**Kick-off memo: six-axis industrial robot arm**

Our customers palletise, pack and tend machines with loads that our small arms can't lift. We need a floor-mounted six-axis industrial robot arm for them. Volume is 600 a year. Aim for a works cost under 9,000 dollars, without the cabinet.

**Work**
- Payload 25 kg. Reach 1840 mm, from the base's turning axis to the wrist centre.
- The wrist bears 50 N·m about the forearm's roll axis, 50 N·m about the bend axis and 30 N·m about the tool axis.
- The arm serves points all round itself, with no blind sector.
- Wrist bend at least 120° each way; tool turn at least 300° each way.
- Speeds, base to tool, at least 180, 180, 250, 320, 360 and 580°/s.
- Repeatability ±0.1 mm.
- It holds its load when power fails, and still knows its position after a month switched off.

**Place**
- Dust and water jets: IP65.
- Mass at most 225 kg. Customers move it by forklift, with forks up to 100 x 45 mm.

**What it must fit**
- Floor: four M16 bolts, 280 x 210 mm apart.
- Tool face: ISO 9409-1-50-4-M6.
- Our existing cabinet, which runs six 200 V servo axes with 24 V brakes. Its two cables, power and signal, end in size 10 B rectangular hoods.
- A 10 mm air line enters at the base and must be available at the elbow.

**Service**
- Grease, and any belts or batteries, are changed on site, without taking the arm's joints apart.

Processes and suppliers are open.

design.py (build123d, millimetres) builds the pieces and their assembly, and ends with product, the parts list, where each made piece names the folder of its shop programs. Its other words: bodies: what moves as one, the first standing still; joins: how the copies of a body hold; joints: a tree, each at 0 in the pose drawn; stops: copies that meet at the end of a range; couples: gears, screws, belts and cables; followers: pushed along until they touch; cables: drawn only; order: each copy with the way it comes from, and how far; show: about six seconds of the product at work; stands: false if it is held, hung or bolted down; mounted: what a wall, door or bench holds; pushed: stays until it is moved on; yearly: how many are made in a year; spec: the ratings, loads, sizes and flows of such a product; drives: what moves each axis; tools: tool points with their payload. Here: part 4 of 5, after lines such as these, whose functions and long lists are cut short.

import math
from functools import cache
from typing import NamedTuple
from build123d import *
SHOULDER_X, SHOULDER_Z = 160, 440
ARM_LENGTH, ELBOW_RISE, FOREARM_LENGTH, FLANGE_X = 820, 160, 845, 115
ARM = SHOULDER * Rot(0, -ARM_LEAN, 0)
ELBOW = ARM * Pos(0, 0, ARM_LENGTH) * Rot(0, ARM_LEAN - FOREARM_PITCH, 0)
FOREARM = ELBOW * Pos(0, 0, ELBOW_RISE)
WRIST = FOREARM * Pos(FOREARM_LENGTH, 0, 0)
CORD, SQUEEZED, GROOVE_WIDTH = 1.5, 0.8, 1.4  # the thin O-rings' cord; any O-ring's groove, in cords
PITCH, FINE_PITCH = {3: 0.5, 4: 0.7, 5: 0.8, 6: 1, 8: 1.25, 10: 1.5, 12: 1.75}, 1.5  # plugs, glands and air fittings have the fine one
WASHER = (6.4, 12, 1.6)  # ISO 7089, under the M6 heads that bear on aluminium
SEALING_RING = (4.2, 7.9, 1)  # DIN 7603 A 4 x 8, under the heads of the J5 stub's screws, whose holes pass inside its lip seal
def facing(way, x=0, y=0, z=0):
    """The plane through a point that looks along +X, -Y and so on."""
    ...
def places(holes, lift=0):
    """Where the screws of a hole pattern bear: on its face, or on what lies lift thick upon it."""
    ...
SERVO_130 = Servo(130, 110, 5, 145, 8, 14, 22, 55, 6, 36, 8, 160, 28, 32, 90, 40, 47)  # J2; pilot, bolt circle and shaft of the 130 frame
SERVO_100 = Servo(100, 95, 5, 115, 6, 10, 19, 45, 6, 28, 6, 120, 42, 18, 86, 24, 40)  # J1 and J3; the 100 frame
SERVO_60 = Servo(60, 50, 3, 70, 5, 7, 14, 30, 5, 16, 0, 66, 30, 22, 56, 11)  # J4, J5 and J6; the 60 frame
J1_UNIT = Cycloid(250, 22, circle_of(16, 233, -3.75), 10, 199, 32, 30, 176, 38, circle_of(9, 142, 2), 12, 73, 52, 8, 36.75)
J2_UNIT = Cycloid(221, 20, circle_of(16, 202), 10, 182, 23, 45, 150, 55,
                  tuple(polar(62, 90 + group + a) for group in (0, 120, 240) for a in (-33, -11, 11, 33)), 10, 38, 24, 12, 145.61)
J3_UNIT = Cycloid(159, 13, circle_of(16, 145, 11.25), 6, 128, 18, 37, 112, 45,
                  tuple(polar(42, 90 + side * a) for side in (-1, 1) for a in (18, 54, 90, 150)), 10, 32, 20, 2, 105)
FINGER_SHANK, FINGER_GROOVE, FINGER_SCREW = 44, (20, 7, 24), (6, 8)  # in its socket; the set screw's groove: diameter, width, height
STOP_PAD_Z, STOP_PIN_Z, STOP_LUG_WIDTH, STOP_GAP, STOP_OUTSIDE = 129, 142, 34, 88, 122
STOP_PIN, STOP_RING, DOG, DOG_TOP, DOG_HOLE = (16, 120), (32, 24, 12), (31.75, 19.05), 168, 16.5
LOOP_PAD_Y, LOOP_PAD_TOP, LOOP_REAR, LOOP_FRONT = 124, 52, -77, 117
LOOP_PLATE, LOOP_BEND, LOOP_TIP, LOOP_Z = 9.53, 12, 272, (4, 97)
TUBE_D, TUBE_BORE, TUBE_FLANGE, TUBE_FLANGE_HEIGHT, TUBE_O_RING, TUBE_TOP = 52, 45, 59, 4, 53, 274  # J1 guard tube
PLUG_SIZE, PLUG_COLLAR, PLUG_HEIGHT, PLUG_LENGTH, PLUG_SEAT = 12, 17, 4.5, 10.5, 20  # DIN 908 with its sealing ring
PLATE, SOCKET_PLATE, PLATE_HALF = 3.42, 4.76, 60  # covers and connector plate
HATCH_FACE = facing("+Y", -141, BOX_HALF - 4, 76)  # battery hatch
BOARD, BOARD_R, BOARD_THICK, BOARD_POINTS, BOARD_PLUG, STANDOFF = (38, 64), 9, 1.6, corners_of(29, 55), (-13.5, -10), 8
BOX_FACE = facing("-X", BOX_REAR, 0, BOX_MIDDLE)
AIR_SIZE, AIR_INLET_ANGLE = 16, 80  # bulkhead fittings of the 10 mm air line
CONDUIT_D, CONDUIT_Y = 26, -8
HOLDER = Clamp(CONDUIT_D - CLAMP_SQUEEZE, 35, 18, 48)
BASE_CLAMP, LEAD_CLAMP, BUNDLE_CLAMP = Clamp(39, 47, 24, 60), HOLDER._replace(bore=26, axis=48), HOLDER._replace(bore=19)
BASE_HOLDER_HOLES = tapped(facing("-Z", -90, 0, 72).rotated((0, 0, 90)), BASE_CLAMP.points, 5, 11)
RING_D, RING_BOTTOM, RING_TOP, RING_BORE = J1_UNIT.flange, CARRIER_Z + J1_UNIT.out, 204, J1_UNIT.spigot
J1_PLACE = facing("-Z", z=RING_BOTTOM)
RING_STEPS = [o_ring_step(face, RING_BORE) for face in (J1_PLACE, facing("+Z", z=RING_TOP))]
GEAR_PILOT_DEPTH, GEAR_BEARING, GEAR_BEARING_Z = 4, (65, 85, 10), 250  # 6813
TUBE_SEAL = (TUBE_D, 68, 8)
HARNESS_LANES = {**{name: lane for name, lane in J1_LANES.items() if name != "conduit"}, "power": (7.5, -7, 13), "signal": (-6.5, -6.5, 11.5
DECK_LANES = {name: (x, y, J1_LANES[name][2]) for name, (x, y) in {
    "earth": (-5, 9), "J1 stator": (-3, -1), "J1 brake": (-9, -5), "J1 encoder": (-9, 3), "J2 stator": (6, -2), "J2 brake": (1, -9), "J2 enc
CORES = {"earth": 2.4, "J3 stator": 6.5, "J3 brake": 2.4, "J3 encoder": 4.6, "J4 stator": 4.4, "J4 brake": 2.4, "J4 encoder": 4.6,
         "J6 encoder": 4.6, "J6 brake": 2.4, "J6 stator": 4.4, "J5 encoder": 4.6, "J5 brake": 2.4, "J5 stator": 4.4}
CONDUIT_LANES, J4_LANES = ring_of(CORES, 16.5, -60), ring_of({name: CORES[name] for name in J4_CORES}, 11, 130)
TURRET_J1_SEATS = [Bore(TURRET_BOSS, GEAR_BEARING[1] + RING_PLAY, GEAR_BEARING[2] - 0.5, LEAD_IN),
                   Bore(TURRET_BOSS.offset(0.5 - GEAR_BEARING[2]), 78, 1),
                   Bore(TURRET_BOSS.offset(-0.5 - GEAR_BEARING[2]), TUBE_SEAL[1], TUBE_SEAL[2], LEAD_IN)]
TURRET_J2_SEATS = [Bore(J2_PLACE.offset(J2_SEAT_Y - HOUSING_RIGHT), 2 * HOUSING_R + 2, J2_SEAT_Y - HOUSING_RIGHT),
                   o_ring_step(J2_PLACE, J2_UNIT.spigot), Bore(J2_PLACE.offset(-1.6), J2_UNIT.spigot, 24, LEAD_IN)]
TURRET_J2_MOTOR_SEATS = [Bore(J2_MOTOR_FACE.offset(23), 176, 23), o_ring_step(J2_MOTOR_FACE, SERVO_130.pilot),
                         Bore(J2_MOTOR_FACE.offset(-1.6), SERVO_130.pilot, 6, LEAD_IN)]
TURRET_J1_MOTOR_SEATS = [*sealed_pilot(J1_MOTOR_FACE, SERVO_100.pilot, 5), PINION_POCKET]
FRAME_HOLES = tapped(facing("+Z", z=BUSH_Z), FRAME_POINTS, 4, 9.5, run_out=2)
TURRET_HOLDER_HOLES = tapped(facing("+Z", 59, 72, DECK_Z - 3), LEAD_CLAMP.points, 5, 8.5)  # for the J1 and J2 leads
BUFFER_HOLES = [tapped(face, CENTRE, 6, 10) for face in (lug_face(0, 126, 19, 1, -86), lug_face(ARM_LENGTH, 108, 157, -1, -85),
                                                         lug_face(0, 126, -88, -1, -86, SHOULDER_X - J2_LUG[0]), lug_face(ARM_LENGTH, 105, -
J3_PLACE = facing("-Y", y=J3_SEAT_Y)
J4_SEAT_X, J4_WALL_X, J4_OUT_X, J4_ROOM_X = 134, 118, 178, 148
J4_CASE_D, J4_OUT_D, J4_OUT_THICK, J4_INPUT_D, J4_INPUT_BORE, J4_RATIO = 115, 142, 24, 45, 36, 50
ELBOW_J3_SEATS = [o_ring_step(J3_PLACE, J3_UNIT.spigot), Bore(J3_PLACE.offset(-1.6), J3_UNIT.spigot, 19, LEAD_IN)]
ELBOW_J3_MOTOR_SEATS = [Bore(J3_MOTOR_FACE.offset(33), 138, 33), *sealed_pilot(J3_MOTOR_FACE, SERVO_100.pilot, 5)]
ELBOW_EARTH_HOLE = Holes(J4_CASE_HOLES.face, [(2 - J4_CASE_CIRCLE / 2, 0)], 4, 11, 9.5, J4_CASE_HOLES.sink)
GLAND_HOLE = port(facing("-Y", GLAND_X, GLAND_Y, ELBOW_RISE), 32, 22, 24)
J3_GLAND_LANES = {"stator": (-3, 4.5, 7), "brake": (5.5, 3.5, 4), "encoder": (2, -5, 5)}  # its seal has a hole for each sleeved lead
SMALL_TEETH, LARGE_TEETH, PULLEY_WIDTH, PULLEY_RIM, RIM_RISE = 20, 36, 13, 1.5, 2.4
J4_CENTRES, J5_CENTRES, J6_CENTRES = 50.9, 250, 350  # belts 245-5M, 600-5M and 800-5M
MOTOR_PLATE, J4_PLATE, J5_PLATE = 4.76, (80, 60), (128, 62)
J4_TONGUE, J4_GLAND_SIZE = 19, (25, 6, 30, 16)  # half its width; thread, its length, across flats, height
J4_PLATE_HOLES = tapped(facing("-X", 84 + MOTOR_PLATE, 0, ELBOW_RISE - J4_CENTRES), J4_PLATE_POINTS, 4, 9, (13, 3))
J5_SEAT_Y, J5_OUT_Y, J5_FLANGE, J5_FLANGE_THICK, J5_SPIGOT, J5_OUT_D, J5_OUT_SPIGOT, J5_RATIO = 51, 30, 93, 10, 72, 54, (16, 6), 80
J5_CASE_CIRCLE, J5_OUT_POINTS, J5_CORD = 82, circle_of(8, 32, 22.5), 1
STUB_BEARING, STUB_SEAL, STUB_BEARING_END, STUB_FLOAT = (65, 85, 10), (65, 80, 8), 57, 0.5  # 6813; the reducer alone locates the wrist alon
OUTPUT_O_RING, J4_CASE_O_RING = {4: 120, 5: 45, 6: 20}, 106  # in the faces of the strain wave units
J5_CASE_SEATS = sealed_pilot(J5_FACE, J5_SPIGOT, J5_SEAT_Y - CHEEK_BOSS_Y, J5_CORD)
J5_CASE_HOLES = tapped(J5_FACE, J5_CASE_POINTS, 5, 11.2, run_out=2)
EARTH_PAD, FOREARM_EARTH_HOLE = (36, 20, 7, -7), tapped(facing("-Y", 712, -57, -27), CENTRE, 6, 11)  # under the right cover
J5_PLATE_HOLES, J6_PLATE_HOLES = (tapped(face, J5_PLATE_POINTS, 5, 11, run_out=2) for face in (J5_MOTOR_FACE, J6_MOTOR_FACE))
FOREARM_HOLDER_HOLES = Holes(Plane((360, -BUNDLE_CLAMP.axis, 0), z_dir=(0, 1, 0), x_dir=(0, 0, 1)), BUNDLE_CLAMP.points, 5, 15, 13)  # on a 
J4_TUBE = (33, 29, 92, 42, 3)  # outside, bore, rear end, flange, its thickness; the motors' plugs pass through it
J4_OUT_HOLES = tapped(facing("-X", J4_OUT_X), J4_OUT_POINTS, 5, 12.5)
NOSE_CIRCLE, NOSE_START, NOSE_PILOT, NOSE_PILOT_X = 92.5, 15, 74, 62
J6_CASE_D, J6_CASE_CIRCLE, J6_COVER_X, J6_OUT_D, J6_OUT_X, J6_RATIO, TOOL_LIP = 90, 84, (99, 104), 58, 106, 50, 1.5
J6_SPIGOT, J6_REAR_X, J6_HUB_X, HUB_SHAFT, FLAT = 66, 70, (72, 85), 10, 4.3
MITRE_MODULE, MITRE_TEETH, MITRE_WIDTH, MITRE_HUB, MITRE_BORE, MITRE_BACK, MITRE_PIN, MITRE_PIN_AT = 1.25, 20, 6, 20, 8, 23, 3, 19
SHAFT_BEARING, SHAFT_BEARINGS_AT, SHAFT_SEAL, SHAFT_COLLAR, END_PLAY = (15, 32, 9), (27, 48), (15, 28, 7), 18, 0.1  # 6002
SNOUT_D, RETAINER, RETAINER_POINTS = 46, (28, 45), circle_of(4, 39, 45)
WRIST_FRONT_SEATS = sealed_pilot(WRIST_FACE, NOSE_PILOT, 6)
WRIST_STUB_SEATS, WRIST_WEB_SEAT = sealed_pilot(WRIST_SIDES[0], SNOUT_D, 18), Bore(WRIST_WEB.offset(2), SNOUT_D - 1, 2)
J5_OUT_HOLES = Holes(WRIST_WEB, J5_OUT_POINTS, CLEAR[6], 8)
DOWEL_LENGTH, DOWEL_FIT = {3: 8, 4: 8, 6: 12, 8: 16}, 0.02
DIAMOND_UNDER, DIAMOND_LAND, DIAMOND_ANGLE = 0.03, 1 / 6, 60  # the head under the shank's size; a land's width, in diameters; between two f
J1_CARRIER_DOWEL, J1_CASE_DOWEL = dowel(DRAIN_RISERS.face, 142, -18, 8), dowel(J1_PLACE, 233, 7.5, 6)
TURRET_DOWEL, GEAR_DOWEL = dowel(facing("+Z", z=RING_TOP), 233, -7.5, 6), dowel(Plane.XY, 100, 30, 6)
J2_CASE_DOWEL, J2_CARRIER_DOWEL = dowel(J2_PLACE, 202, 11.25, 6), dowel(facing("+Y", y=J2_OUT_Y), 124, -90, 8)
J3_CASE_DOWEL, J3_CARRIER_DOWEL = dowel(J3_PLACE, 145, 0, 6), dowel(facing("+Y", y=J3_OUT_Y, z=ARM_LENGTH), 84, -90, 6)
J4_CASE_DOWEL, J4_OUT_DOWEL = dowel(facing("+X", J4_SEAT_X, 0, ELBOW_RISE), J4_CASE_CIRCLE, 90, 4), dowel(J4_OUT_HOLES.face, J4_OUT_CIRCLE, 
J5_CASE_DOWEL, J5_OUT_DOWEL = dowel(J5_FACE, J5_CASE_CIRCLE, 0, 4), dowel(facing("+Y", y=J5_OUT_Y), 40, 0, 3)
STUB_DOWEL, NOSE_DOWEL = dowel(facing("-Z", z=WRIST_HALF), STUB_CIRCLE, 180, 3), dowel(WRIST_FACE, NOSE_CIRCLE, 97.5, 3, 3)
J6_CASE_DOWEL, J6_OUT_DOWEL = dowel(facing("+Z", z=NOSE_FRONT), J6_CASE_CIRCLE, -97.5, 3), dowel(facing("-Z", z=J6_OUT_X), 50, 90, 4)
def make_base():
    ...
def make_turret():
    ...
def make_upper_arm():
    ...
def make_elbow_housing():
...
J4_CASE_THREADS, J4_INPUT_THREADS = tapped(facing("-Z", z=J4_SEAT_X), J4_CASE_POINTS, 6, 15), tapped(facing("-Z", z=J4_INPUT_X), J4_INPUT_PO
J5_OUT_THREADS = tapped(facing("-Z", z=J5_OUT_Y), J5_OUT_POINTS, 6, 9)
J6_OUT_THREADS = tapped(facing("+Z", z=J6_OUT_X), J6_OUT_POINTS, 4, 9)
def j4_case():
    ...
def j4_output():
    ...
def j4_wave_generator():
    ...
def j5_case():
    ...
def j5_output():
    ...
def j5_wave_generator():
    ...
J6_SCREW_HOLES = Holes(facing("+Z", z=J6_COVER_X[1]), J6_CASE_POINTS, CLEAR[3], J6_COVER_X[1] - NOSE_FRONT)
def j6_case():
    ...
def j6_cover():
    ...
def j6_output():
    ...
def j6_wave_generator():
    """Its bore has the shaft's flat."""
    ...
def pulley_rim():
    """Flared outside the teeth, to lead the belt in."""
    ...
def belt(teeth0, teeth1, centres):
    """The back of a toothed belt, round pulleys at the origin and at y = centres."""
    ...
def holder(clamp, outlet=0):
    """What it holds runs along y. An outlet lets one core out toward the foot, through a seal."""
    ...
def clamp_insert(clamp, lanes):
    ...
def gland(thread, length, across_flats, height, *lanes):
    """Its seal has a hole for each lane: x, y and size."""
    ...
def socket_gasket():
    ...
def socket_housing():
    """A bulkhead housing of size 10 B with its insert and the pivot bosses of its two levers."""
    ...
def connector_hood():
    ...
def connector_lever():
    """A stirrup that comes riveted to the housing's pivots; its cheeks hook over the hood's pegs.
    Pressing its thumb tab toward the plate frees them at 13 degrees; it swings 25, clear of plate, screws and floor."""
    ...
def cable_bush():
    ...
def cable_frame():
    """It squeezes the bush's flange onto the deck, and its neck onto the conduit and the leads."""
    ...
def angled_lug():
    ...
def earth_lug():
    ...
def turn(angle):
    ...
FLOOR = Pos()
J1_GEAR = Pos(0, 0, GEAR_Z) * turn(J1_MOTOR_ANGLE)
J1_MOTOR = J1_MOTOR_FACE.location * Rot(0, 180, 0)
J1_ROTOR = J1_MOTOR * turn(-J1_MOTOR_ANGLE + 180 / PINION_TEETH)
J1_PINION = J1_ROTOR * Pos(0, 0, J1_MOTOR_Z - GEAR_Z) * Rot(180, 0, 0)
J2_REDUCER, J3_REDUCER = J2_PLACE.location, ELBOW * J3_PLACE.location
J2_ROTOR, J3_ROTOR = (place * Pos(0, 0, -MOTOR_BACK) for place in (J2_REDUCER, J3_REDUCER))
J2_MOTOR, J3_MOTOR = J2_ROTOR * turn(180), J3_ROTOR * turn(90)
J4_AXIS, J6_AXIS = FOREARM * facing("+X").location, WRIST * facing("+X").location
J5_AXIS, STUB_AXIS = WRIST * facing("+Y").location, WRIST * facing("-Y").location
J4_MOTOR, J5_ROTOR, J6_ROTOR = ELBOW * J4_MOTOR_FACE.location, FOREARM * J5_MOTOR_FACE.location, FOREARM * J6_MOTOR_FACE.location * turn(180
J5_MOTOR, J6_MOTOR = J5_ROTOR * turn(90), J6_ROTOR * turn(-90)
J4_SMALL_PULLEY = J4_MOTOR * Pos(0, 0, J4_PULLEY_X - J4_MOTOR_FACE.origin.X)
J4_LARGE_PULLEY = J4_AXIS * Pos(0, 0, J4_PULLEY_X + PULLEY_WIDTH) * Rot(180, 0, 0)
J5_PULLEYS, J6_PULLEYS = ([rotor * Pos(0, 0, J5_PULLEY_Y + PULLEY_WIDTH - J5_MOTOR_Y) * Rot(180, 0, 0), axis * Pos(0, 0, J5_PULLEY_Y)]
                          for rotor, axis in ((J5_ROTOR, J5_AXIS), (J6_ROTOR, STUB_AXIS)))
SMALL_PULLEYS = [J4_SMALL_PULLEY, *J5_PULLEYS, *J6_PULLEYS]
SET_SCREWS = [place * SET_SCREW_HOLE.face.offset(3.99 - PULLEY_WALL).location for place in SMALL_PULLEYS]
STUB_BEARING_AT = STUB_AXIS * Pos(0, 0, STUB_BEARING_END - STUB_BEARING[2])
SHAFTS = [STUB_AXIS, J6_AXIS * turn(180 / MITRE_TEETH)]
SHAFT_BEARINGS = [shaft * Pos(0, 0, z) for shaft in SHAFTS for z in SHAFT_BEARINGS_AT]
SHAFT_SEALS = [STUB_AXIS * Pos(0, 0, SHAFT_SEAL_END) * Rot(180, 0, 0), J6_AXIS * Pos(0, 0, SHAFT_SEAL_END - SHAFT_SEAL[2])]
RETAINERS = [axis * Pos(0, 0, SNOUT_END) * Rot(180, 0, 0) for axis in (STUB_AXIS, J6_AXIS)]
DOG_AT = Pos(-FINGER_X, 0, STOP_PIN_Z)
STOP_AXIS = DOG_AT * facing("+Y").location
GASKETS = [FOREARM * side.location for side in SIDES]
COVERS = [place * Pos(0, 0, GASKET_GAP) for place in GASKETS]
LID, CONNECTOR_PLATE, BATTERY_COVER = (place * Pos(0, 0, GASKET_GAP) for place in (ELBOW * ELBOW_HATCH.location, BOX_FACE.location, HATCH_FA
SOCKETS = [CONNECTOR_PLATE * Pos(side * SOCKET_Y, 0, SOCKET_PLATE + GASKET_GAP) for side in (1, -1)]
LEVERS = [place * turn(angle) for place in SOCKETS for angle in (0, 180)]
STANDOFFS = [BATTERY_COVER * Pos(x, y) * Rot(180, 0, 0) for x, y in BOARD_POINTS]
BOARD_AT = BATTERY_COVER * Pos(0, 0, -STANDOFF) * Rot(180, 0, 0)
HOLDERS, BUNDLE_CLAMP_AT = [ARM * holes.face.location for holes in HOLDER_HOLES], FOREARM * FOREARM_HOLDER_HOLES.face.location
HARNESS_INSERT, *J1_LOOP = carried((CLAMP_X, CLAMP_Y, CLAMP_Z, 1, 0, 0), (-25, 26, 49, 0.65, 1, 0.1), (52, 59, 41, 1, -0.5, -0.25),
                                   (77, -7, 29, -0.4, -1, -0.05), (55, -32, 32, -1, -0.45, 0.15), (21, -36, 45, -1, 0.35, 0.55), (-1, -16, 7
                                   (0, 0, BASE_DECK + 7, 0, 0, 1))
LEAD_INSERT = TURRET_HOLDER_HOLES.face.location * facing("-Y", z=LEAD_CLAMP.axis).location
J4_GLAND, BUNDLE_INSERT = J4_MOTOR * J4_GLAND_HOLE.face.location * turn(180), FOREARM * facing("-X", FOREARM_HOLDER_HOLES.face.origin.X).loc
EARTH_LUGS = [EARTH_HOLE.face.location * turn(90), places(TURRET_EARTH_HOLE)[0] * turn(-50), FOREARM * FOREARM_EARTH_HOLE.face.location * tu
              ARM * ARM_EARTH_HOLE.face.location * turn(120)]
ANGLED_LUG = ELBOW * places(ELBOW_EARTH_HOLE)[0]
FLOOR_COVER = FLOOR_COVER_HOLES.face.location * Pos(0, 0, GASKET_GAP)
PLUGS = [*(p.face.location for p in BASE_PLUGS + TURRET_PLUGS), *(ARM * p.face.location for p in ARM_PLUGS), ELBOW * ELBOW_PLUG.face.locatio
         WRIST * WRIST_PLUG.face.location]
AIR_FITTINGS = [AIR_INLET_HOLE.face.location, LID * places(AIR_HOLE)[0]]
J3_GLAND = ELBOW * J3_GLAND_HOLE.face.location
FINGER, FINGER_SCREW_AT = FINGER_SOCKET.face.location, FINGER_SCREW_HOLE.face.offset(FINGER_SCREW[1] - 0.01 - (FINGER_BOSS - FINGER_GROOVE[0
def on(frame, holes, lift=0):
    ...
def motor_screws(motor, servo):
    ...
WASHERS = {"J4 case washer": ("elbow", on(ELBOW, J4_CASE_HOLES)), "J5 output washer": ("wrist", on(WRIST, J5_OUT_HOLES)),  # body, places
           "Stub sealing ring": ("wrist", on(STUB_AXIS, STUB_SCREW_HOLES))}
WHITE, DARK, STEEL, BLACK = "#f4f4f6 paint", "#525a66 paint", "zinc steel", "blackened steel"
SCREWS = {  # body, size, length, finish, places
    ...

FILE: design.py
    "J4 plate screw": ("elbow", 4, 12, BLACK, on(ELBOW, J4_PLATE_HOLES, MOTOR_PLATE)),
    "Elbow earth screw": ("elbow", 4, 8, STEEL, on(ELBOW, ELBOW_EARTH_HOLE, 1)),
    "Elbow cover screw": ("elbow", 4, 12, STEEL, on(LID, LID_SCREW_HOLES)),
    "J4 output screw": ("forearm", 5, 35, BLACK, on(FOREARM, J4_OUT_HOLES, J4_OUT_THICK)),
    "J5 case screw": ("forearm", 5, 20, BLACK, on(FOREARM, J5_CASE_HOLES, J5_FLANGE_THICK)),
    "J5 motor screw": ("forearm", 5, 12, BLACK, motor_screws(J5_MOTOR, SERVO_60)),
    "J5 plate screw": ("forearm", 5, 14, BLACK, on(FOREARM, J5_PLATE_HOLES, MOTOR_PLATE)),
    "J6 motor screw": ("forearm", 5, 12, BLACK, motor_screws(J6_MOTOR, SERVO_60)),
    "J6 plate screw": ("forearm", 5, 14, BLACK, on(FOREARM, J6_PLATE_HOLES, MOTOR_PLATE)),
    "Forearm holder screw": ("forearm", 5, 14, STEEL, on(FOREARM, FOREARM_HOLDER_HOLES, 5)),

    "Forearm earth screw": ("forearm", 6, 10, STEEL, on(FOREARM, FOREARM_EARTH_HOLE, 1)),
    "Side cover screw": ("forearm", 4, 12, STEEL, [p for cover in COVERS for p in on(cover, COVER_SCREW_HOLES)]),
    "J5 output screw": ("wrist", 6, 16, BLACK, on(WRIST, J5_OUT_HOLES, WASHER[2])),
    "Stub screw": ("wrist", 4, 35, BLACK, on(STUB_AXIS, STUB_SCREW_HOLES, SEALING_RING[2])),
    "Stub retainer screw": ("wrist", 3, 10, BLACK, on(STUB_AXIS, RETAINER_HOLES, PLATE)),
    "Nose retainer screw": ("wrist", 3, 10, BLACK, on(J6_AXIS, RETAINER_HOLES, PLATE)),
    "Nose screw": ("wrist", 3, 12, STEEL, on(J6_AXIS, NOSE_SCREW_HOLES)),
    "J6 case screw": ("wrist", 3, 35, STEEL, on(J6_AXIS, J6_SCREW_HOLES)),
    "J6 input screw": ("J6 cross shaft", 4, 10, BLACK, [J6_AXIS * Pos(0, 0, J6_HUB_X[1] + 3)]),
    "Tool flange screw": ("flange", 4, 12, BLACK, on(J6_AXIS, TOOL_SCREW_HOLES)),
}
DOWELS = {  # by the piece that they are pressed into: its body, its frame, the pins
    "Base": ("base", FLOOR, [J1_CARRIER_DOWEL]),
    "J1 ring": ("turret", FLOOR, [J1_CASE_DOWEL, TURRET_DOWEL]),
    "J1 reducer input": ("J1 centre gear", J1_GEAR, [GEAR_DOWEL]),
    "Turret": ("turret", FLOOR, [J2_CASE_DOWEL]),
    "Upper arm": ("upper arm", ARM, [J2_CARRIER_DOWEL, J3_CARRIER_DOWEL]),
    "Elbow housing": ("elbow", ELBOW, [J3_CASE_DOWEL, J4_CASE_DOWEL]),
    "Forearm": ("forearm", FOREARM, [J4_OUT_DOWEL, J5_CASE_DOWEL]),
    "Wrist body": ("wrist", WRIST, [J5_OUT_DOWEL, NOSE_DOWEL]),
    "J5 stub": ("wrist", STUB_AXIS, [STUB_DOWEL]),
    "Wrist nose": ("wrist", J6_AXIS, [J6_CASE_DOWEL]),
    "Tool flange": ("flange", J6_AXIS, [J6_OUT_DOWEL]),
}


def dowels_of(d):
    """The pins of one size: each with its piece, its body and its place."""
    return [(piece, body, frame * pin.face.offset(pin.proud - DOWEL_LENGTH[d]).location) for piece, (body, frame, pins) in DOWELS.items()
            for pin in pins if pin.d == d]


def dowels(d):
    pin = diamond_pin(d, DOWEL_LENGTH[d])
    return [place * pin for _, _, place in dowels_of(d)]


def screws(name):
    _, d, length, _, spots = SCREWS[name]
    return [spot * cap_screw(d, length) for spot in spots]


if __name__ == "__main__":
    loop_a, loop_b, side_cover, side_gasket, small_pulley = make_fork_loop_a(), make_fork_loop_b(), make_side_cover(), make_side_gasket(), make_small_pulley()
    socket, hood, lever, air_fitting = socket_housing(), connector_hood(), connector_lever(), gland(AIR_SIZE, 8, 19, 14, (0, 0, 10))
    motor_plate, retainer, gear_pin = make_j5_motor_plate(), make_bearing_retainer(), dowel_pin(MITRE_PIN, MITRE_HUB)
    assembly = Compound(children=[
        Pos() * make_base(),  # Base-1
        Pos(LOOP_REAR, -LOOP_PAD_Y, LOOP_Z[0]) * loop_a,  # Fork loop A-1
        Pos(LOOP_FRONT, LOOP_PAD_Y, LOOP_Z[0]) * turn(180) * loop_a,  # Fork loop A-2
        Pos(LOOP_FRONT, -LOOP_PAD_Y, LOOP_Z[0]) * loop_b,  # Fork loop B-1
        Pos(LOOP_REAR, LOOP_PAD_Y, LOOP_Z[0]) * turn(180) * loop_b,  # Fork loop B-2
        DOG_AT * make_stop_dog(),  # Stop dog-1
        STOP_AXIS * Pos(0, 0, -STOP_PIN[1] / 2) * dowel_pin(*STOP_PIN),  # Stop pin-1
        *[STOP_AXIS * Pos(0, 0, y) * stop_ring() for y in (-STOP_GAP / 2, STOP_GAP / 2 - STOP_RING[2])],  # Stop ring
        BOX_FACE.location * Pos(0, 0, -0.1) * make_connector_gasket(),  # Connector gasket-1
        CONNECTOR_PLATE * make_connector_plate(),  # Connector plate-1
        *[place * Pos(0, 0, -0.9) * socket_gasket() for place in SOCKETS],  # Socket gasket
        *[place * socket for place in SOCKETS],  # Connector socket
        *[place * hood for place in SOCKETS],  # Connector hood
        *[place * lever for place in LEVERS],  # Connector lever
        HATCH_FACE.location * Pos(0, 0, -0.1) * make_battery_gasket(),  # Battery gasket-1
        BATTERY_COVER * make_battery_cover(),  # Battery cover-1
        *[place * standoff() for place in STANDOFFS],  # Standoff
        BOARD_AT * make_battery_board(),  # Battery board-1
        *[place * earth_lug() for place in EARTH_LUGS],  # Earth lug
        ANGLED_LUG * angled_lug(),  # Angled lug-1
        FLOOR_COVER * Pos(0, 0, -0.9) * make_floor_gasket(),  # Floor gasket-1
        FLOOR_COVER * make_floor_cover(),  # Floor cover-1
        BASE_HOLDER_HOLES.face.location * holder(BASE_CLAMP),  # Harness clamp-1
        HARNESS_INSERT * clamp_insert(BASE_CLAMP, HARNESS_LANES),  # Harness insert-1
        TURRET_HOLDER_HOLES.face.location * holder(LEAD_CLAMP),  # Lead clamp-1
        LEAD_INSERT * clamp_insert(LEAD_CLAMP, DECK_LANES),  # Lead insert-1
        *[place * holder(HOLDER, CORES["earth"]) for place in HOLDERS],  # Conduit holder
        *[place * grease_plug() for place in PLUGS],  # Grease plug
        *[place * air_fitting for place in AIR_FITTINGS],  # Air fitting
        Pos(0, 0, TUBE_Z) * make_j1_guard_tube(),  # J1 guard tube-1
        Pos(0, 0, TUBE_Z + SQUEEZED) * o_ring(TUBE_O_RING, 2),  # Guard tube O-ring-1
        J1_PLACE.location * cycloid_carrier(J1_UNIT),  # J1 reducer carrier-1
        J1_PLACE.location * cycloid_case(J1_UNIT),  # J1 reducer case-1
        J1_GEAR * j1_input_sleeve(),  # J1 reducer input-1
        J1_PLACE.offset(J1_UNIT.out - 0.8).location * o_ring(CARRIER_O_RING[J1_UNIT], 2),  # J1 carrier O-ring-1
        Pos() * make_j1_ring(),  # J1 ring-1
        *[seated(step, RING_BORE) for step in RING_STEPS],  # Turret O-ring
        J1_GEAR * make_centre_gear(),  # Centre gear-1
        Pos(0, 0, GEAR_BEARING_Z) * bearing_ring(GEAR_BEARING, False),  # Gear bearing inner-1
        Pos(0, 0, GEAR_BEARING_Z) * bearing_ring(GEAR_BEARING, True),  # Gear bearing outer-1
        TURRET_J1_SEATS[2].face.offset(-TUBE_SEAL[2]).location * lip_seal(*TUBE_SEAL),  # J1 lip seal-1
        Pos() * make_turret(),  # Turret-1
        Pos() * cable_bush(),  # Cable bush-1
        FRAME_HOLES.face.location * cable_frame(),  # Cable frame-1
        FINGER * make_stop_finger(),  # Stop finger-1
        FINGER_SCREW_AT * set_screw(*FINGER_SCREW),  # Finger screw-1
        J1_MOTOR * motor_stator(SERVO_100),  # Motor 100 stator-1
        J1_MOTOR * motor_brake(SERVO_100),  # Motor 100 brake-1
        J1_MOTOR * motor_encoder(SERVO_100),  # Motor 100 encoder-1
        motor_seal(J1_MOTOR, SERVO_100),  # Motor 100 seal-1
        J1_ROTOR * motor_rotor(SERVO_100),  # Motor 100 rotor-1
        J1_ROTOR * key(SERVO_100),  # Key 6x28-1
        seated(TURRET_J1_MOTOR_SEATS[0], SERVO_100.pilot, CORD),  # Motor 100 O-ring-1
        J1_PINION * make_j1_pinion(),  # J1 pinion-1
        J1_PINION * Pos(0, 0, -4) * make_pinion_washer(),  # Pinion washer-1
        J2_REDUCER * cycloid_case(J2_UNIT),  # J2 reducer case-1
        ARM * Pos(-SHOULDER_X, 0, -SHOULDER_Z) * J2_REDUCER * cycloid_carrier(J2_UNIT),  # J2 reducer carrier-1
        J2_REDUCER * input_gear(J2_UNIT, SERVO_130),  # J2 reducer input-1
        seated(TURRET_J2_SEATS[1], J2_UNIT.spigot),  # Case O-ring-1
        J2_REDUCER * Pos(0, 0, J2_UNIT.out - 0.8) * o_ring(CARRIER_O_RING[J2_UNIT], 2),  # J2 carrier O-ring-1
        J2_MOTOR * motor_stator(SERVO_130),  # Motor 130 stator-1
        J2_MOTOR * motor_brake(SERVO_130),  # Motor 130 brake-1
        J2_MOTOR * motor_encoder(SERVO_130),  # Motor 130 encoder-1
        motor_seal(J2_MOTOR, SERVO_130),  # Motor 130 seal-1
        J2_ROTOR * motor_rotor(SERVO_130),  # Motor 130 rotor-1
        J2_ROTOR * key(SERVO_130),  # Key 6x36-1
        seated(TURRET_J2_MOTOR_SEATS[1], SERVO_130.pilot),  # Motor 130 O-ring-1
        ARM * make_upper_arm(),  # Upper arm-1
        *[ARM * holes.face.location * buffer() for holes in BUFFER_HOLES],  # Stop buffer
        ARM * Pos(0, 0, ARM_LENGTH) * J3_PLACE.location * cycloid_carrier(J3_UNIT),  # J3 reducer carrier-1
        J3_REDUCER * cycloid_case(J3_UNIT),  # J3 reducer case-1
        J3_REDUCER * input_gear(J3_UNIT, SERVO_100),  # J3 reducer input-1
        J3_REDUCER * Pos(0, 0, J3_UNIT.out - 0.8) * o_ring(CARRIER_O_RING[J3_UNIT], 2),  # J3 carrier O-ring-1
        ELBOW * seated(ELBOW_J3_SEATS[0], J3_UNIT.spigot),  # J3 case O-ring-1
        ELBOW * make_elbow_housing(),  # Elbow housing-1
        J3_MOTOR * motor_stator(SERVO_100),  # Motor 100 stator-2
        J3_MOTOR * motor_brake(SERVO_100),  # Motor 100 brake-2
        J3_MOTOR * motor_encoder(SERVO_100),  # Motor 100 encoder-2
        motor_seal(J3_MOTOR, SERVO_100),  # Motor 100 seal-2
        J3_ROTOR * motor_rotor(SERVO_100),  # Motor 100 rotor-2
        J3_ROTOR * key(SERVO_100),  # Key 6x28-2
        ELBOW * seated(ELBOW_J3_MOTOR_SEATS[1], SERVO_100.pilot, CORD),  # Motor 100 O-ring-2
        ELBOW * GLAND_HOLE.face.location * gland(32, 10, 42, 42, (0, 0, CONDUIT_D)),  # Conduit gland-1
        J3_GLAND * gland(32, 10, 38, 26, *J3_GLAND_LANES.values()),  # Cable gland-1
        LID * Pos(0, 0, -0.9) * make_elbow_gasket(),  # Elbow gasket-1
        LID * make_elbow_cover(),  # Elbow cover-1
        J4_MOTOR * make_j4_motor_plate(),  # J4 motor plate-1
        J4_GLAND * gland(*J4_GLAND_SIZE, *J4_LANES.values()),  # J4 gland-1
        J4_MOTOR * motor_stator(SERVO_60),  # Motor 60 stator-1
        J4_MOTOR * motor_brake(SERVO_60),  # Motor 60 brake-1
        J4_MOTOR * motor_encoder(SERVO_60),  # Motor 60 encoder-1
        J4_MOTOR * motor_rotor(SERVO_60),  # Motor 60 rotor-1
        J4_MOTOR * key(SERVO_60),  # Key 5x16-1
        *[place * small_pulley for place in SMALL_PULLEYS],  # Small pulley
        *[place * Pos(0, 0, RIM_SEAT_Z) * pulley_rim() for place in SMALL_PULLEYS],  # Pulley rim
        J4_LARGE_PULLEY * make_large_pulley(),  # Large pulley-1
        *[place * set_screw(4, 4) for place in SET_SCREWS],  # Set screw
        J4_SMALL_PULLEY * belt(SMALL_TEETH, LARGE_TEETH, J4_CENTRES),  # J4 belt-1
        J4_AXIS * j4_case(),  # J4 reducer case-1
        J4_AXIS * j4_wave_generator(),  # J4 wave generator-1
        J4_AXIS * j4_output(),  # J4 reducer output-1
        J4_AXIS * face_o_ring(J4_CASE_O_RING, J4_SEAT_X, 1),  # J4 case O-ring-1
        J4_AXIS * face_o_ring(OUTPUT_O_RING[4], J4_OUT_X, -1),  # J4 output O-ring-1
        J4_AXIS * Pos(0, 0, J4_OUT_X + J4_TUBE[4]) * Rot(180, 0, 0) * make_j4_guard_tube(),  # J4 guard tube-1
        FOREARM * make_forearm(),  # Forearm-1
        *[place * Pos(0, 0, -0.1) * side_gasket for place in GASKETS],  # Side gasket
        *[place * side_cover for place in COVERS],  # Side cover
        *[place * motor_plate for place in (J5_ROTOR, J6_ROTOR)],  # J5 motor plate
        J5_MOTOR * motor_stator(SERVO_60),  # Motor 60 stator-2
        J5_MOTOR * motor_brake(SERVO_60),  # Motor 60 brake-2
        J5_MOTOR * motor_encoder(SERVO_60),  # Motor 60 encoder-2
        J5_ROTOR * motor_rotor(SERVO_60),  # Motor 60 rotor-2
        J5_ROTOR * key(SERVO_60),  # Key 5x16-2
        J6_MOTOR * motor_stator(SERVO_60),  # Motor 60 stator-3
        J6_MOTOR * motor_brake(SERVO_60),  # Motor 60 brake-3
        J6_MOTOR * motor_encoder(SERVO_60),  # Motor 60 encoder-3
        J6_ROTOR * motor_rotor(SERVO_60),  # Motor 60 rotor-3
        J6_ROTOR * key(SERVO_60),  # Key 5x16-3
        J5_PULLEYS[1] * turn(-90) * belt(SMALL_TEETH, SMALL_TEETH, J5_CENTRES),  # J5 belt-1
        J6_PULLEYS[1] * turn(90) * belt(SMALL_TEETH, SMALL_TEETH, J6_CENTRES),  # J6 belt-1
        *[axis * key(SHORT_KEY) for axis in (J5_AXIS, STUB_AXIS)],  # Key 5x10
        J5_AXIS * j5_case(),  # J5 reducer case-1
        J5_AXIS * j5_wave_generator(),  # J5 wave generator-1
        J5_AXIS * j5_output(),  # J5 reducer output-1
        J5_AXIS * face_o_ring(OUTPUT_O_RING[5], J5_OUT_Y, 1),  # J5 output O-ring-1
        FOREARM * seated(J5_CASE_SEATS[0], J5_SPIGOT, J5_CORD),  # J5 case O-ring-1
        WRIST * seated(WRIST_STUB_SEATS[0], SNOUT_D, CORD),  # Stub O-ring-1
        STUB_AXIS * make_j5_stub(),  # J5 stub-1
        STUB_BEARING_AT * bearing_ring(STUB_BEARING, False),  # Stub bearing inner-1
        STUB_BEARING_AT * bearing_ring(STUB_BEARING, True),  # Stub bearing outer-1
        STUB_BEARING_AT * Pos(0, 0, -STUB_FLOAT) * Rot(180, 0, 0) * lip_seal(*STUB_SEAL),  # Stub lip seal-1
        BUNDLE_CLAMP_AT * holder(BUNDLE_CLAMP),  # Bundle clamp-1
        BUNDLE_INSERT * clamp_insert(BUNDLE_CLAMP, J4_LANES),  # Bundle insert-1
        WRIST * make_wrist_body(),  # Wrist body-1
        WRIST * seated(WRIST_FRONT_SEATS[0], NOSE_PILOT, CORD),  # Nose O-ring-1
        J6_AXIS * make_wrist_nose(),  # Wrist nose-1
        SHAFTS[0] * make_j6_input_shaft(),  # J6 input shaft-1
        SHAFTS[1] * make_j6_cross_shaft(),  # J6 cross shaft-1
        *[shaft * mitre_gear() for shaft in SHAFTS],  # Mitre gear
        *[shaft * facing("+Y", 0, -MITRE_HUB / 2, MITRE_PIN_AT).location * gear_pin for shaft in SHAFTS],  # Gear pin
        *[place * bearing_ring(SHAFT_BEARING, False) for place in SHAFT_BEARINGS],  # Shaft bearing inner
        *[place * bearing_ring(SHAFT_BEARING, True) for place in SHAFT_BEARINGS],  # Shaft bearing outer
        *[place * lip_seal(*SHAFT_SEAL) for place in SHAFT_SEALS],  # Shaft lip seal
        *[place * retainer for place in RETAINERS],  # Bearing retainer
        J6_AXIS * j6_case(),  # J6 reducer case-1
        J6_AXIS * j6_cover(),  # J6 reducer cover-1
        J6_AXIS * seated(NOSE_STEP, J6_SPIGOT, CORD),  # J6 case O-ring-1
        SHAFTS[1] * j6_wave_generator(),  # J6 wave generator-1
        J6_AXIS * j6_output(),  # J6 reducer output-1
        J6_AXIS * face_o_ring(OUTPUT_O_RING[6], J6_OUT_X, -1),  # J6 output O-ring-1
        J6_AXIS * make_tool_flange(),  # Tool flange-1
        *dowels(8),  # Dowel 8x16
        *dowels(6),  # Dowel 6x12
        *dowels(4),  # Dowel 4x8
        *dowels(3),  # Dowel 3x8
        *[place * plain_ring(*WASHER) for place in WASHERS["J4 case washer"][1]],  # J4 case washer
        *[place * plain_ring(*WASHER) for place in WASHERS["J5 output washer"][1]],  # J5 output washer
        *[place * plain_ring(*SEALING_RING) for place in WASHERS["Stub sealing ring"][1]],  # Stub sealing ring
        *screws("Loop screw"),  # Loop screw
        *screws("Connector plate screw"),  # Connector plate screw
        *screws("Socket screw"),  # Socket screw
        *screws("Battery cover screw"),  # Battery cover screw
        *screws("Board screw"),  # Board screw
        *screws("Earth screw"),  # Earth screw
        *screws("Base holder screw"),  # Base holder screw
        *screws("Floor cover screw"),  # Floor cover screw
        *screws("J1 carrier screw"),  # J1 carrier screw
        *screws("Ring screw"),  # Ring screw
        *screws("Frame screw"),  # Frame screw
        *screws("Turret earth screw"),  # Turret earth screw
        *screws("Turret holder screw"),  # Turret holder screw
        *screws("J1 motor screw"),  # J1 motor screw
        *screws("J2 case screw"),  # J2 case screw
        *screws("J2 motor screw"),  # J2 motor screw
        *screws("Gear screw"),  # Gear screw
        *screws("Pinion screw"),  # Pinion screw
        *screws("J2 input screw"),  # J2 input screw
        *screws("J2 carrier screw"),  # J2 carrier screw
        *screws("J3 carrier screw"),  # J3 carrier screw
        *screws("Arm holder screw"),  # Arm holder screw
        *screws("Arm earth screw"),  # Arm earth screw
        *screws("J3 input screw"),  # J3 input screw
        *screws("J3 case screw"),  # J3 case screw
        *screws("J3 motor screw"),  # J3 motor screw
        *screws("J4 case screw"),  # J4 case screw
        *screws("Pulley screw"),  # Pulley screw
        *screws("J4 motor screw"),  # J4 motor screw
        *screws("J4 plate screw"),  # J4 plate screw
        *screws("Elbow earth screw"),  # Elbow earth screw
        *screws("Elbow cover screw"),  # Elbow cover screw
        *screws("J4 output screw"),  # J4 output screw
        *screws("J5 case screw"),  # J5 case screw

        *screws("Stub screw"),  # Stub screw
        *screws("Stub retainer screw"),  # Stub retainer screw
        *screws("Nose retainer screw"),  # Nose retainer screw
        *screws("J5 motor screw"),  # J5 motor screw
        *screws("J5 plate screw"),  # J5 plate screw
        *screws("J6 motor screw"),  # J6 motor screw
        *screws("J6 plate screw"),  # J6 plate screw
        *screws("Forearm holder screw"),  # Forearm holder screw
        *screws("Forearm earth screw"),  # Forearm earth screw
        *screws("Side cover screw"),  # Side cover screw
        *screws("J5 output screw"),  # J5 output screw
        *screws("Nose screw"),  # Nose screw
        *screws("J6 case screw"),  # J6 case screw
        *screws("J6 input screw"),  # J6 input screw
        *screws("Tool flange screw"),  # Tool flange screw
    ])


# ---------------------------------------------------------------- the product
def spot(frame, x=0, y=0, z=0):
    return [round(v, 3) for v in (frame * Pos(x, y, z)).position]


def way(frame, x=0, y=0, z=1):
    return [round(v, 6) for v in ((frame * Pos(x, y, z)).position - frame.position).normalized()]


def moved(frame, x=0, y=0, z=0):
    return [round(v, 3) for v in (frame * Pos(x, y, z)).position - frame.position]


def names(listed):
    """Copies, from a list with commas; a name without a number is the first copy."""
    return [name if name.rpartition("-")[2].isdigit() else name + "-1" for name in listed.split(", ")]


def copies_of(name):
    """Of a kind of screw or washer."""
    return [f"{name}-{k + 1}" for k in range(len((SCREWS | WASHERS)[name][-1]))]


def threads(*patterns):
    return [{"male": False, "d": h.d, "pitch": h.pitch, "from": spot(p), "to": spot(p, z=-h.thread)} for h in patterns for p in places(h)]


def stud(d, length, pitch=0):
    return [{"male": True, "d": d, "pitch": pitch or PITCH[d], "from": [0, 0, 0], "to": [0, 0, -length]}]


def made(material, finish):
    return {"material": material, "finish": finish}


def bought(name, material, finish, grams, **more):
    return {"bought": name, "material": material, "finish": finish, "grams": grams, **more}


def unit(name, finish, parts, material="steel"):
    """The parts of one bought unit: grams, or (grams, its tapped holes)."""
    return {part: bought(name, material, finish, g[0], threads=threads(g[1])) if isinstance(g, tuple) else bought(name, material, finish, g)
            for part, g in parts.items()}


def nitrile(bore_d, cord=2):
    return {"bought": f"ORING {bore_d}x{cord}", "material": "rubber NBR", "finish": "black rubber"}


DOWEL_COPIES = {f"Dowel {d}x{length}-{k + 1}": pin for d, length in DOWEL_LENGTH.items() for k, pin in enumerate(dowels_of(d))}
# Elbow housing, forearm and wrist body are solution treated and aged to T6.
IRON, CAST_ALLOY, BAR_ALLOY, GEAR_STEEL, MOTOR_GREY = "ductile iron", "aluminium A356", "aluminium 6061-T6", "case-hardening steel 16MnCr5", "#3c3c40 paint"
MADE = {
    "Base": made(IRON, DARK), "J1 ring": made(IRON, DARK), "Turret": made(IRON, WHITE), "Upper arm": made(IRON, WHITE),
    **{name: made(CAST_ALLOY, WHITE) for name in ("Elbow housing", "Elbow cover", "Forearm", "Side cover", "Wrist body")},
    **{name: made("mild steel S235", DARK) for name in ("Fork loop A", "Fork loop B", "Connector plate", "Battery cover", "Floor cover")},
    **{name: made("mild steel S235", STEEL) for name in ("J4 motor plate", "J5 motor plate", "Bearing retainer")},
    **{name: made("rubber NBR", "grey rubber") for name in ("Connector gasket", "Battery gasket", "Floor gasket", "Elbow gasket", "Side gasket")},
    "Small pulley": {**made(BAR_ALLOY, "aluminium"), "set": True}, "Large pulley": made(BAR_ALLOY, "aluminium"),
    **{name: made("steel C45", BLACK) for name in ("Pinion washer", "J1 guard tube", "J5 stub", "J6 input shaft", "J6 cross shaft", "Tool flange")},
    "Centre gear": made(GEAR_STEEL, "steel"), "J1 pinion": made(GEAR_STEEL, "steel"),
    "Stop finger": made("alloy steel 42CrMo4", WHITE), "Stop dog": made("alloy steel 42CrMo4", BLACK),
    "J4 guard tube": made("acetal (POM)", "white plastic"), "Wrist nose": made(BAR_ALLOY, WHITE), "Battery board": made("FR4", "green"),
}
MOTOR_130, MOTOR_100 = (f"AC servo motor {kind}, with FKM oil seal {seal}, thermal protector, 24 V brake and 23-bit absolute encoder" for kind, seal in (
    ("130 frame, 3 kW 200 V, 9.8 N m, 18 A, up to 6000 rpm", "28 x 47 x 7"), ("100 frame, 1.5 kW 200 V, 4.9 N m, up to 5000 rpm", "25 x 40 x 7")))
J6_REDUCER = "full-length high-torque strain wave reducer with crossed roller bearing, sealed, size 20, 50:1"
CONNECTOR = "heavy-duty connector, size 10 B, keyed, with modular inserts: bulkhead housing with two levers, and hood"
BOUGHT = {
    **unit(MOTOR_130, MOTOR_GREY,
           {"Motor 130 stator": 7200, "Motor 130 brake": 1700, "Motor 130 encoder": 400, "Motor 130 rotor": (2900, motor_end_hole(SERVO_130))}),
    **unit(MOTOR_100, MOTOR_GREY,
           {"Motor 100 stator": 3400, "Motor 100 brake": 1000, "Motor 100 encoder": 200, "Motor 100 rotor": (1400, motor_end_hole(SERVO_100))}),
    **unit(MOTOR_130, "black rubber", {"Motor 130 seal": 14}, "rubber FKM"), **unit(MOTOR_100, "black rubber", {"Motor 100 seal": 10}, "rubber FKM"),
    **unit("AC servo motor 60 frame, 400 W 200 V, 1.27 N m, up to 6000 rpm, with thermal protector, 24 V brake and 23-bit absolute encoder", MOTOR_GREY,
           {"Motor 60 stator": 800, "Motor 60 brake": 400, "Motor 60 encoder": 100, "Motor 60 rotor": 350}),
    **unit("hollow two-stage cycloidal reducer with main bearings and seals, size 120, 36.75:1, 1176 N m, tilting moment 3920 N m", DARK,
           {"J1 reducer case": 6900, "J1 reducer carrier": (12600, carrier_holes(J1_UNIT)), "J1 reducer input": (1500, SLEEVE_HOLES)}),
    **unit("two-stage cycloidal reducer with main bearings, seal and input gear, size 125, 145.61:1, 1225 N m", WHITE,
           {"J2 reducer case": 4400, "J2 reducer carrier": (9500, carrier_holes(J2_UNIT)), "J2 reducer input": 420}),
    **unit("two-stage cycloidal reducer with main bearings, seal and input gear, size 42, 105:1, 412 N m", WHITE,
           {"J3 reducer case": 1600, "J3 reducer carrier": (4700, carrier_holes(J3_UNIT)), "J3 reducer input": 240}),
    **unit("hollow strain wave reducer with crossed roller bearing, sealed, size 32, 50:1, 99 N m, tilting moment 580 N m", "steel",
           {"J4 reducer case": (2100, J4_CASE_THREADS), "J4 reducer output": 1700, "J4 wave generator": (650, J4_INPUT_THREADS)}),
    **unit("full-length high-torque strain wave reducer with crossed roller bearing and input shaft, sealed, size 20, 80:1", "steel",
           {"J5 reducer case": 650, "J5 reducer output": (400, J5_OUT_THREADS), "J5 wave generator": 170}),
    **unit(J6_REDUCER, WHITE, {"J6 reducer case": 680}),
    **unit(J6_REDUCER, "#4a4a4e paint", {"J6 reducer cover": 130, "J6 reducer output": (380, J6_OUT_THREADS), "J6 wave generator": 190}),
    **unit("ball bearing 6813, 65 x 85 x 10", "steel", {"Gear bearing inner": 50, "Gear bearing outer": 80}),
    **unit("sealed ball bearing 6813-2RS, 65 x 85 x 10", "steel", {"Stub bearing inner": 50, "Stub bearing outer": 80}),
    **unit("sealed ball bearing 6002-2RS, 15 x 32 x 9", "steel", {"Shaft bearing inner": 12, "Shaft bearing outer": 18}),
    **unit(CONNECTOR, "#aab1bd paint", {"Connector socket": 180, "Connector hood": 230}, "aluminium"),
    **unit(CONNECTOR, "dark grey plastic", {"Connector lever": 15}, "PA6-GF30"),
    "Mitre gear": bought("mitre gear, module 1.25, 20 teeth, hardened, bore 8, cross-drilled 3", "steel C45", BLACK, 25),
    "Gear pin": {"bought": f"ISO2338 {MITRE_PIN}x{MITRE_HUB}"}, "Finger screw": {"bought": f"ISO4026 M{FINGER_SCREW[0]}x{FINGER_SCREW[1]}"},
    "Stop pin": bought("hardened dowel pin ISO 8734 A 16x120", "bearing steel 100Cr6", "steel", 189),
    "Stop ring": bought("polyurethane buffer 32 x 24 x 12 with a hole of 16, 90 Shore A", "TPU", "black rubber", 8),
    **{name: {"bought": "ISO7089 M6"} for name in ("J4 case washer", "J5 output washer")},
    "Stub sealing ring": bought("sealing ring DIN 7603 A 4 x 8 x 1, soft copper", "copper", "copper", 0.3),
    "J1 lip seal": bought("shaft lip seal 52 x 68 x 8", "rubber NBR", "black rubber", 18),
    "Stub lip seal": bought("shaft lip seal 65 x 80 x 8", "rubber NBR", "black rubber", 20),
    "Shaft lip seal": bought("shaft lip seal 15 x 28 x 7", "rubber FKM", "black rubber", 5),
    **{f"J{joint} output O-ring": nitrile(d, CORD) for joint, d in OUTPUT_O_RING.items()},
    "J4 case O-ring": nitrile(J4_CASE_O_RING, CORD), "J5 case O-ring": nitrile(J5_SPIGOT, J5_CORD), "J6 case O-ring": nitrile(J6_SPIGOT, CORD),
    "Guard tube O-ring": nitrile(TUBE_O_RING), "Stub O-ring": nitrile(SNOUT_D, CORD), "Nose O-ring": nitrile(NOSE_PILOT, CORD),
    **{f"J{k + 1} carrier O-ring": nitrile(CARRIER_O_RING[u]) for k, u in enumerate((J1_UNIT, J2_UNIT, J3_UNIT))},
    "Case O-ring": nitrile(J2_UNIT.spigot), "Turret O-ring": nitrile(RING_BORE), "J3 case O-ring": nitrile(J3_UNIT.spigot),
    "Motor 100 O-ring": nitrile(SERVO_100.pilot, CORD), "Motor 130 O-ring": nitrile(SERVO_130.pilot),
    **{f"Key {s.key}x{s.key_length}": bought(f"parallel key DIN 6885 A {s.key}x{s.key}x{s.key_length}", "steel", "steel",
                                             round(s.key ** 2 * s.key_length / 130))
       for s in (SERVO_130, SERVO_100, SERVO_60, SHORT_KEY)},
    "J4 belt": bought("toothed belt 245-5M-9", "rubber", "black rubber", 9), "J5 belt": bought("toothed belt 600-5M-9", "rubber", "black rubber", 22),
    "J6 belt": bought("toothed belt 800-5M-9", "rubber", "black rubber", 29),
    "Set screw": {"bought": "ISO4026 M4x4"}, "Pulley rim": bought("flange for a toothed pulley 20-5M, 35.5 x 24 x 0.9", "steel DC01", STEEL, 4),
    **{f"Dowel {d}x{length}": bought(f"diamond locating pin {d} x {length}, hardened, shank m6, head {d - DIAMOND_UNDER:g}", "bearing steel 100Cr6", "steel",
                                     round(d ** 2 * length / 210, 1)) for d, length in DOWEL_LENGTH.items()},
    "Grease plug": bought("screw plug DIN 908 M12x1.5 with sealing ring", "steel", STEEL, 16, threads=stud(PLUG_SIZE, PLUG_LENGTH, FINE_PITCH)),
    "Stop buffer": bought("polyurethane buffer 20 x 8, 90 Shore A, with M6 stud", "TPU", "black rubber", 8, threads=stud(6, 8)),
    "Standoff": bought("hexagon standoff M3 x 8, female, with a stud 3 long", "brass", "brass", 1,
                       threads=stud(3, 3) + [{"male": False, "d": 3, "pitch": PITCH[3], "from": [0, 0, STANDOFF], "to": [0, 0, STANDOFF - 6]}]),
    "Socket gasket": bought("flange gasket for a bulkhead housing of size 10 B", "rubber NBR", "black rubber", 2),
    **{f"{name} {part}": bought(f"hinged cable clamp, bore {clamp.bore}, with a split rubber insert pierced for {len(lanes)} leads", material, finish, grams)
       for name, clamp, lanes, masses in (("Harness", BASE_CLAMP, HARNESS_LANES, (35, 38)), ("Lead", LEAD_CLAMP, DECK_LANES, (28, 17)),
                                          ("Bundle", BUNDLE_CLAMP, J4_LANES, (26, 10)))
       for (part, material, finish), grams in zip((("clamp", "PA6", "white plastic"), ("insert", "rubber NBR", "black rubber")), masses)},
    "Cable bush": bought("split cable bush 54 with a flange, pierced for its cables", "rubber NBR", "black rubber", 32),
    "Cable frame": bought("split cable entry frame, round, 80, for a flanged bush of 54", "PA6-GF30", "white plastic", 28),
    "Earth lug": bought("ring terminal M6", "copper", "tin", 2), "Angled lug": bought("ring terminal M4, angled", "copper", "tin", 1),
    "Conduit holder": bought("hinged clamp for a conduit of 26, with a sealed outlet for one core", "PA6", "white plastic", 20),
    "Conduit gland": bought("conduit gland M32x1.5", "PA6", "white plastic", 40, threads=stud(32, 10, FINE_PITCH)),
    "Cable gland": bought("split cable gland M32x1.5 with a three-hole seal, 7, 5 and 4", "PA6", "white plastic", 32, threads=stud(32, 10, FINE_PITCH)),
    "J4 gland": bought("split cable gland M25x1.5 with a seven-hole seal", "PA6", "white plastic", 14, threads=stud(*J4_GLAND_SIZE[:2], FINE_PITCH)),
    "Air fitting": bought("push-in bulkhead fitting M16x1.5 for 10 mm tube", "brass", "nickel", 25, threads=stud(AIR_SIZE, 8, FINE_PITCH)),
    **{name: {"bought": f"ISO4762 M{d}x{length}", "finish": finish} for name, (_, d, length, finish, _) in SCREWS.items()},
}


def motor(frame, k, parts=""):
    """Parts of a motor; those that stand still, if none are named."""
    return ", ".join(f"Motor {frame} {part}-{k}" for part in (parts or "stator brake encoder" + " seal" * (frame > 60)).split())


BODIES = {
    "base": "Base",
    "J1 dog": "Stop dog",
    "turret": f"Turret, J1 ring, J1 reducer case, Case O-ring, Turret O-ring-1, Turret O-ring-2, Gear bearing outer, J1 lip seal, Stop finger, Finger screw, "
              f"{motor(100, 1)}, Motor 100 O-ring-1, J2 reducer case, {motor(130, 1)}, Motor 130 O-ring, Grease plug-3, Grease plug-4, "
              "Lead clamp, Lead insert, Earth lug-2, Cable bush, Cable frame",
    "J1 centre gear": "Centre gear, J1 reducer input, Gear bearing inner",
    "J1 rotor": "Motor 100 rotor-1, Key 6x28-1, J1 pinion, Pinion washer",
    "upper arm": "Upper arm, J2 reducer carrier, J3 reducer carrier, J2 carrier O-ring, J3 carrier O-ring, Conduit holder-1, Conduit holder-2, "
                 "Earth lug-4, Grease plug-5, Grease plug-6, Stop buffer-1, Stop buffer-2, Stop buffer-3, Stop buffer-4",
    "J2 rotor": "Motor 130 rotor, Key 6x36, J2 reducer input",
    "elbow": f"Elbow housing, J3 reducer case, J3 case O-ring, {motor(100, 2)}, Motor 100 O-ring-2, Conduit gland, Cable gland, J4 gland, "
             f"Elbow gasket, Elbow cover, Air fitting-2, Grease plug-7, J4 motor plate, {motor(60, 1)}, J4 belt, J4 reducer case, J4 case O-ring, Angled lug",
    "J3 rotor": "Motor 100 rotor-2, Key 6x28-2, J3 reducer input",
    "J4 input": "J4 wave generator, Large pulley",
    "J4 rotor": "Motor 60 rotor-1, Key 5x16-1, Small pulley-1, Pulley rim-1, Set screw-1",
    "forearm": "Forearm, J4 reducer output, J4 guard tube, Side gasket-1, Side gasket-2, Side cover-1, Side cover-2, J5 motor plate-1, J5 motor plate-2, "
               f"{motor(60, 2)}, {motor(60, 3)}, J5 belt, J6 belt, J5 reducer case, Stub bearing outer, Stub lip seal, J4 output O-ring, "
               "J5 case O-ring, Earth lug-3, Bundle clamp, Bundle insert",
    "J5 input": "J5 wave generator, Key 5x10-1, Small pulley-3, Pulley rim-3, Set screw-3",
    "J5 rotor": "Motor 60 rotor-2, Key 5x16-2, Small pulley-2, Pulley rim-2, Set screw-2",
    "wrist": "Wrist body, J5 reducer output, J5 stub, Stub bearing inner, Wrist nose, Bearing retainer-1, Bearing retainer-2, Shaft lip seal-1, "
             "Shaft lip seal-2, J6 reducer case, J6 reducer cover, J5 output O-ring, Stub O-ring, Nose O-ring, J6 case O-ring, Grease plug-8, "
             + ", ".join(f"Shaft bearing outer-{k}" for k in (1, 2, 3, 4)),
    "J6 rotor": "Motor 60 rotor-3, Key 5x16-3, Small pulley-4, Pulley rim-4, Set screw-4",
    "J6 input": "J6 input shaft, Mitre gear-1, Gear pin-1, Shaft bearing inner-1, Shaft bearing inner-2, Key 5x10-2, Small pulley-5, Pulley rim-5, Set screw-5",
    "J6 cross shaft": "J6 cross shaft, Mitre gear-2, Gear pin-2, Shaft bearing inner-3, Shaft bearing inner-4, J6 wave generator",
    "flange": "Tool flange, J6 reducer output, J6 output O-ring",
}


def hinge(name, carrier, moves, frame, limits=None):
    """A hinge about a frame's z."""
    return {"name": name, "type": "hinge", "on": carrier, "moves": moves, "at": spot(frame), "axis": way(frame), **({"range": limits} if limits else {})}


def geared(follows, drive, ratio, between, **more):
    return {"follows": follows, "drive": drive, "ratio": ratio, "between": names(between), **more}


# The controller's ramps with the rated load, in degrees a second squared; axes that move together share them.
# They keep the J4 bearing, which has 280 N m at rest, within its 580: J2 adds 0.85 N m for each, and J3 0.44.
RAMPS = {"J2": 340, "J3": 660}


def drive(joint, by, rated, peak, speed):
    return {"joint": joint, "by": names(by), "rated": rated, "peak": peak, "speed": speed, "brake": True,
            **({"acceleration": RAMPS[joint]} if joint in RAMPS else {})}


def put(listed, frame=None, travel=0, x=0, y=0, z=1):
    """A step of assembly: the copies come from a frame's +z, or from the way given."""
    copies = [listed] if listed.startswith("@") else names(listed)
    return {"put": copies, **({"from": way(frame, x, y, z), "travel": travel} if frame else {})}


def fasten(name, travel=0):
    """One step for each way that the screws of a kind come from."""
    _, _, length, _, spots = SCREWS[name]
    steps = {}
    for copy, place in zip(copies_of(name), spots):
        steps.setdefault(tuple(way(place)), []).append(copy)
    return [{"put": copies, "from": list(direction), "travel": travel or length + 20} for direction, copies in steps.items()]


def washered(name, travel):
    """The washers of one kind."""
    return [put(copy, place, travel) for copy, place in zip(copies_of(name), WASHERS[name][1])]


def pinned(piece):
    """Presses a piece's dowels in. The punch holds each by its flats, so that its lands lie along the bolt circle."""
    return [put(copy, place, 70) for copy, (pressed_into, _, place) in DOWEL_COPIES.items() if pressed_into == piece]


def group(name, *steps):
    return {"group": name, "steps": list(steps)}


def keyed_motor(frame, k, key_copy, rotor):
    return [put(f"{motor(frame, k)}, {motor(frame, k, 'rotor')}"), put(key_copy, rotor, 20, 1, 0, 0)]


def rimmed_pulley(k, frame, reach=30):
    """A small pulley has its second rim staked on, and is then keyed and screwed to its shaft."""
    return [group(f"pulley {k}", put(f"Pulley rim-{k}"), put(f"Small pulley-{k}", SMALL_PULLEYS[k - 1], 20, z=-1)),
            put(f"@pulley {k}", frame, 30), put(f"Set screw-{k}", SET_SCREWS[k - 1], reach)]


def belted(joint, reach):
    """The belt is led over the rims while its motor is slid in; the motor is then drawn back and screwed down."""
    return [{**put(f"{joint} belt"), "in_place": "threaded"}, *fasten(f"{joint} plate screw", reach)]


def geared_shaft(shaft, k, retainer_screw):
    """A wrist shaft takes its bearings and its mitre gear, and follows its seal into the stub or the nose."""
    frame, bearing = SHAFTS[k - 1], "Shaft bearing inner-{0}, Shaft bearing outer-{0}".format
    return [put(f"Shaft lip seal-{k}", frame, 50, z=-1),
            group(shaft, put(shaft), put(bearing(2 * k - 1), frame, 40, z=-1), put(bearing(2 * k), frame, 50),
                  put(f"Mitre gear-{k}", frame, 25, z=-1), put(f"Gear pin-{k}", frame, 30, 0, 1, 0)),
            put("@" + shaft, frame, 70, z=-1), put(f"Bearing retainer-{k}", frame, 30, z=-1), *fasten(retainer_screw, 40)]


ORDER = [
    # Base and J1
    put("Base"), *pinned("Base"), put("Earth lug", FLOOR, 120, z=-1), *fasten("Earth screw", 120),
    put("Stop dog", FLOOR, 40), put("Stop ring-1, Stop ring-2", FLOOR, 40), put("Stop pin", STOP_AXIS, 130, z=-1),
    group("turret shell", put("Turret"), *pinned("Turret"), put("J1 lip seal", FLOOR, 90, z=-1)),
    group("J1 ring", put("J1 ring"), *pinned("J1 ring"), put("Turret O-ring-1", FLOOR, 20, z=-1), put("Turret O-ring-2", FLOOR, 20)),
    # The J1 reducer's input gear comes loose with it. Dowel and bearing are pressed on while its flange lies on a ring anvil.
    group("J1 input", put("J1 reducer input"), *pinned("J1 reducer input"), put("Centre gear", FLOOR, 30), *fasten("Gear screw"),
          put("Gear bearing inner, Gear bearing outer", FLOOR, 30)),
    group("J1", put("J1 reducer case, J1 reducer carrier"), put("@J1 ring", FLOOR, 100), put("@J1 input", FLOOR, 100),
          put("@turret shell", FLOOR, 100), *fasten("Ring screw"),
          put("J1 guard tube", FLOOR, 200, z=-1), put("Guard tube O-ring, J1 carrier O-ring", FLOOR, 20, z=-1),
          put("Stop finger", FINGER, 120), put("Finger screw", FINGER_SCREW_AT, 130)),
    put("@J1", FLOOR, 80), *fasten("J1 carrier screw", 160),
    {**put("Harness clamp, Harness insert"), "path": [[0, 0, -4], [40, 0, 0], [0, 0, -80]]}, *fasten("Base holder screw", 90),
    *[{**put(piece), "path": [[0, 0, lift], [0, -170, 0]]} for piece, lift in (("Cable bush", 10), ("Cable frame", 16))], *fasten("Frame screw", 30),
    put("Lead clamp, Lead insert", FLOOR, 30), *fasten("Turret holder screw"), put("Earth lug-2", FLOOR, 30), *fasten("Turret earth screw"),
    group("J1 motor", *keyed_motor(100, 1, "Key 6x28-1", J1_ROTOR), put("Motor 100 O-ring-1", J1_MOTOR, 60),
          put("J1 pinion", J1_MOTOR, 60), put("Pinion washer", J1_MOTOR, 20), *fasten("Pinion screw")),
    put("@J1 motor", FLOOR, 300), *fasten("J1 motor screw", 200),
    put("Case O-ring", J2_REDUCER, 130),
    put("J2 reducer case, J2 reducer carrier, J2 reducer input", J2_REDUCER, 170), *fasten("J2 case screw", 120),
    group("J2 motor", *keyed_motor(130, 1, "Key 6x36", J2_ROTOR), put("Motor 130 O-ring", J2_MOTOR, 70)),
    put("@J2 motor", J2_MOTOR, 200, z=-1), *fasten("J2 motor screw", 240), *fasten("J2 input screw", 100),
    group("upper arm", put("Upper arm"), *pinned("Upper arm"),
          *[put(f"Stop buffer-{k + 1}", ARM * holes.face.location, 20) for k, holes in enumerate(BUFFER_HOLES)]),
    put("J2 carrier O-ring", J2_REDUCER, 60), put("@upper arm", J2_REDUCER, 100), *fasten("J2 carrier screw", 140),
    # J3 and the elbow
    group("J3 motor", *keyed_motor(100, 2, "Key 6x28-2", J3_ROTOR), put("Motor 100 O-ring-2", J3_MOTOR, 60)),
    group("elbow", put("Elbow housing"), *pinned("Elbow housing"), put("J3 case O-ring", J3_REDUCER, 70),
          put("J3 reducer case, J3 reducer carrier, J3 reducer input", J3_REDUCER, 110), *fasten("J3 case screw", 80),
          put("@J3 motor", J3_MOTOR, 130, z=-1), *fasten("J3 motor screw", 200), *fasten("J3 input screw", 80),
          put("J3 carrier O-ring", J3_REDUCER, 20), put("Angled lug", ANGLED_LUG, 200), *fasten("Elbow earth screw", 200)),
    put("@elbow", J3_REDUCER, 100, z=-1), *fasten("J3 carrier screw", 130),
    # The wrist's parts, on the bench
    *[group(piece.lower(), put(piece), *pinned(piece)) for piece in ("Wrist body", "Tool flange")],
    group("stub", put("J5 stub"), *pinned("J5 stub"), put("Stub bearing inner, Stub bearing outer", STUB_AXIS, 40, z=-1),
          *geared_shaft("J6 input shaft", 1, "Stub retainer screw"), put("Key 5x10-2", STUB_AXIS, 50, 1, 0, 0), put("Stub O-ring", STUB_AXIS, 40, z=-1)),
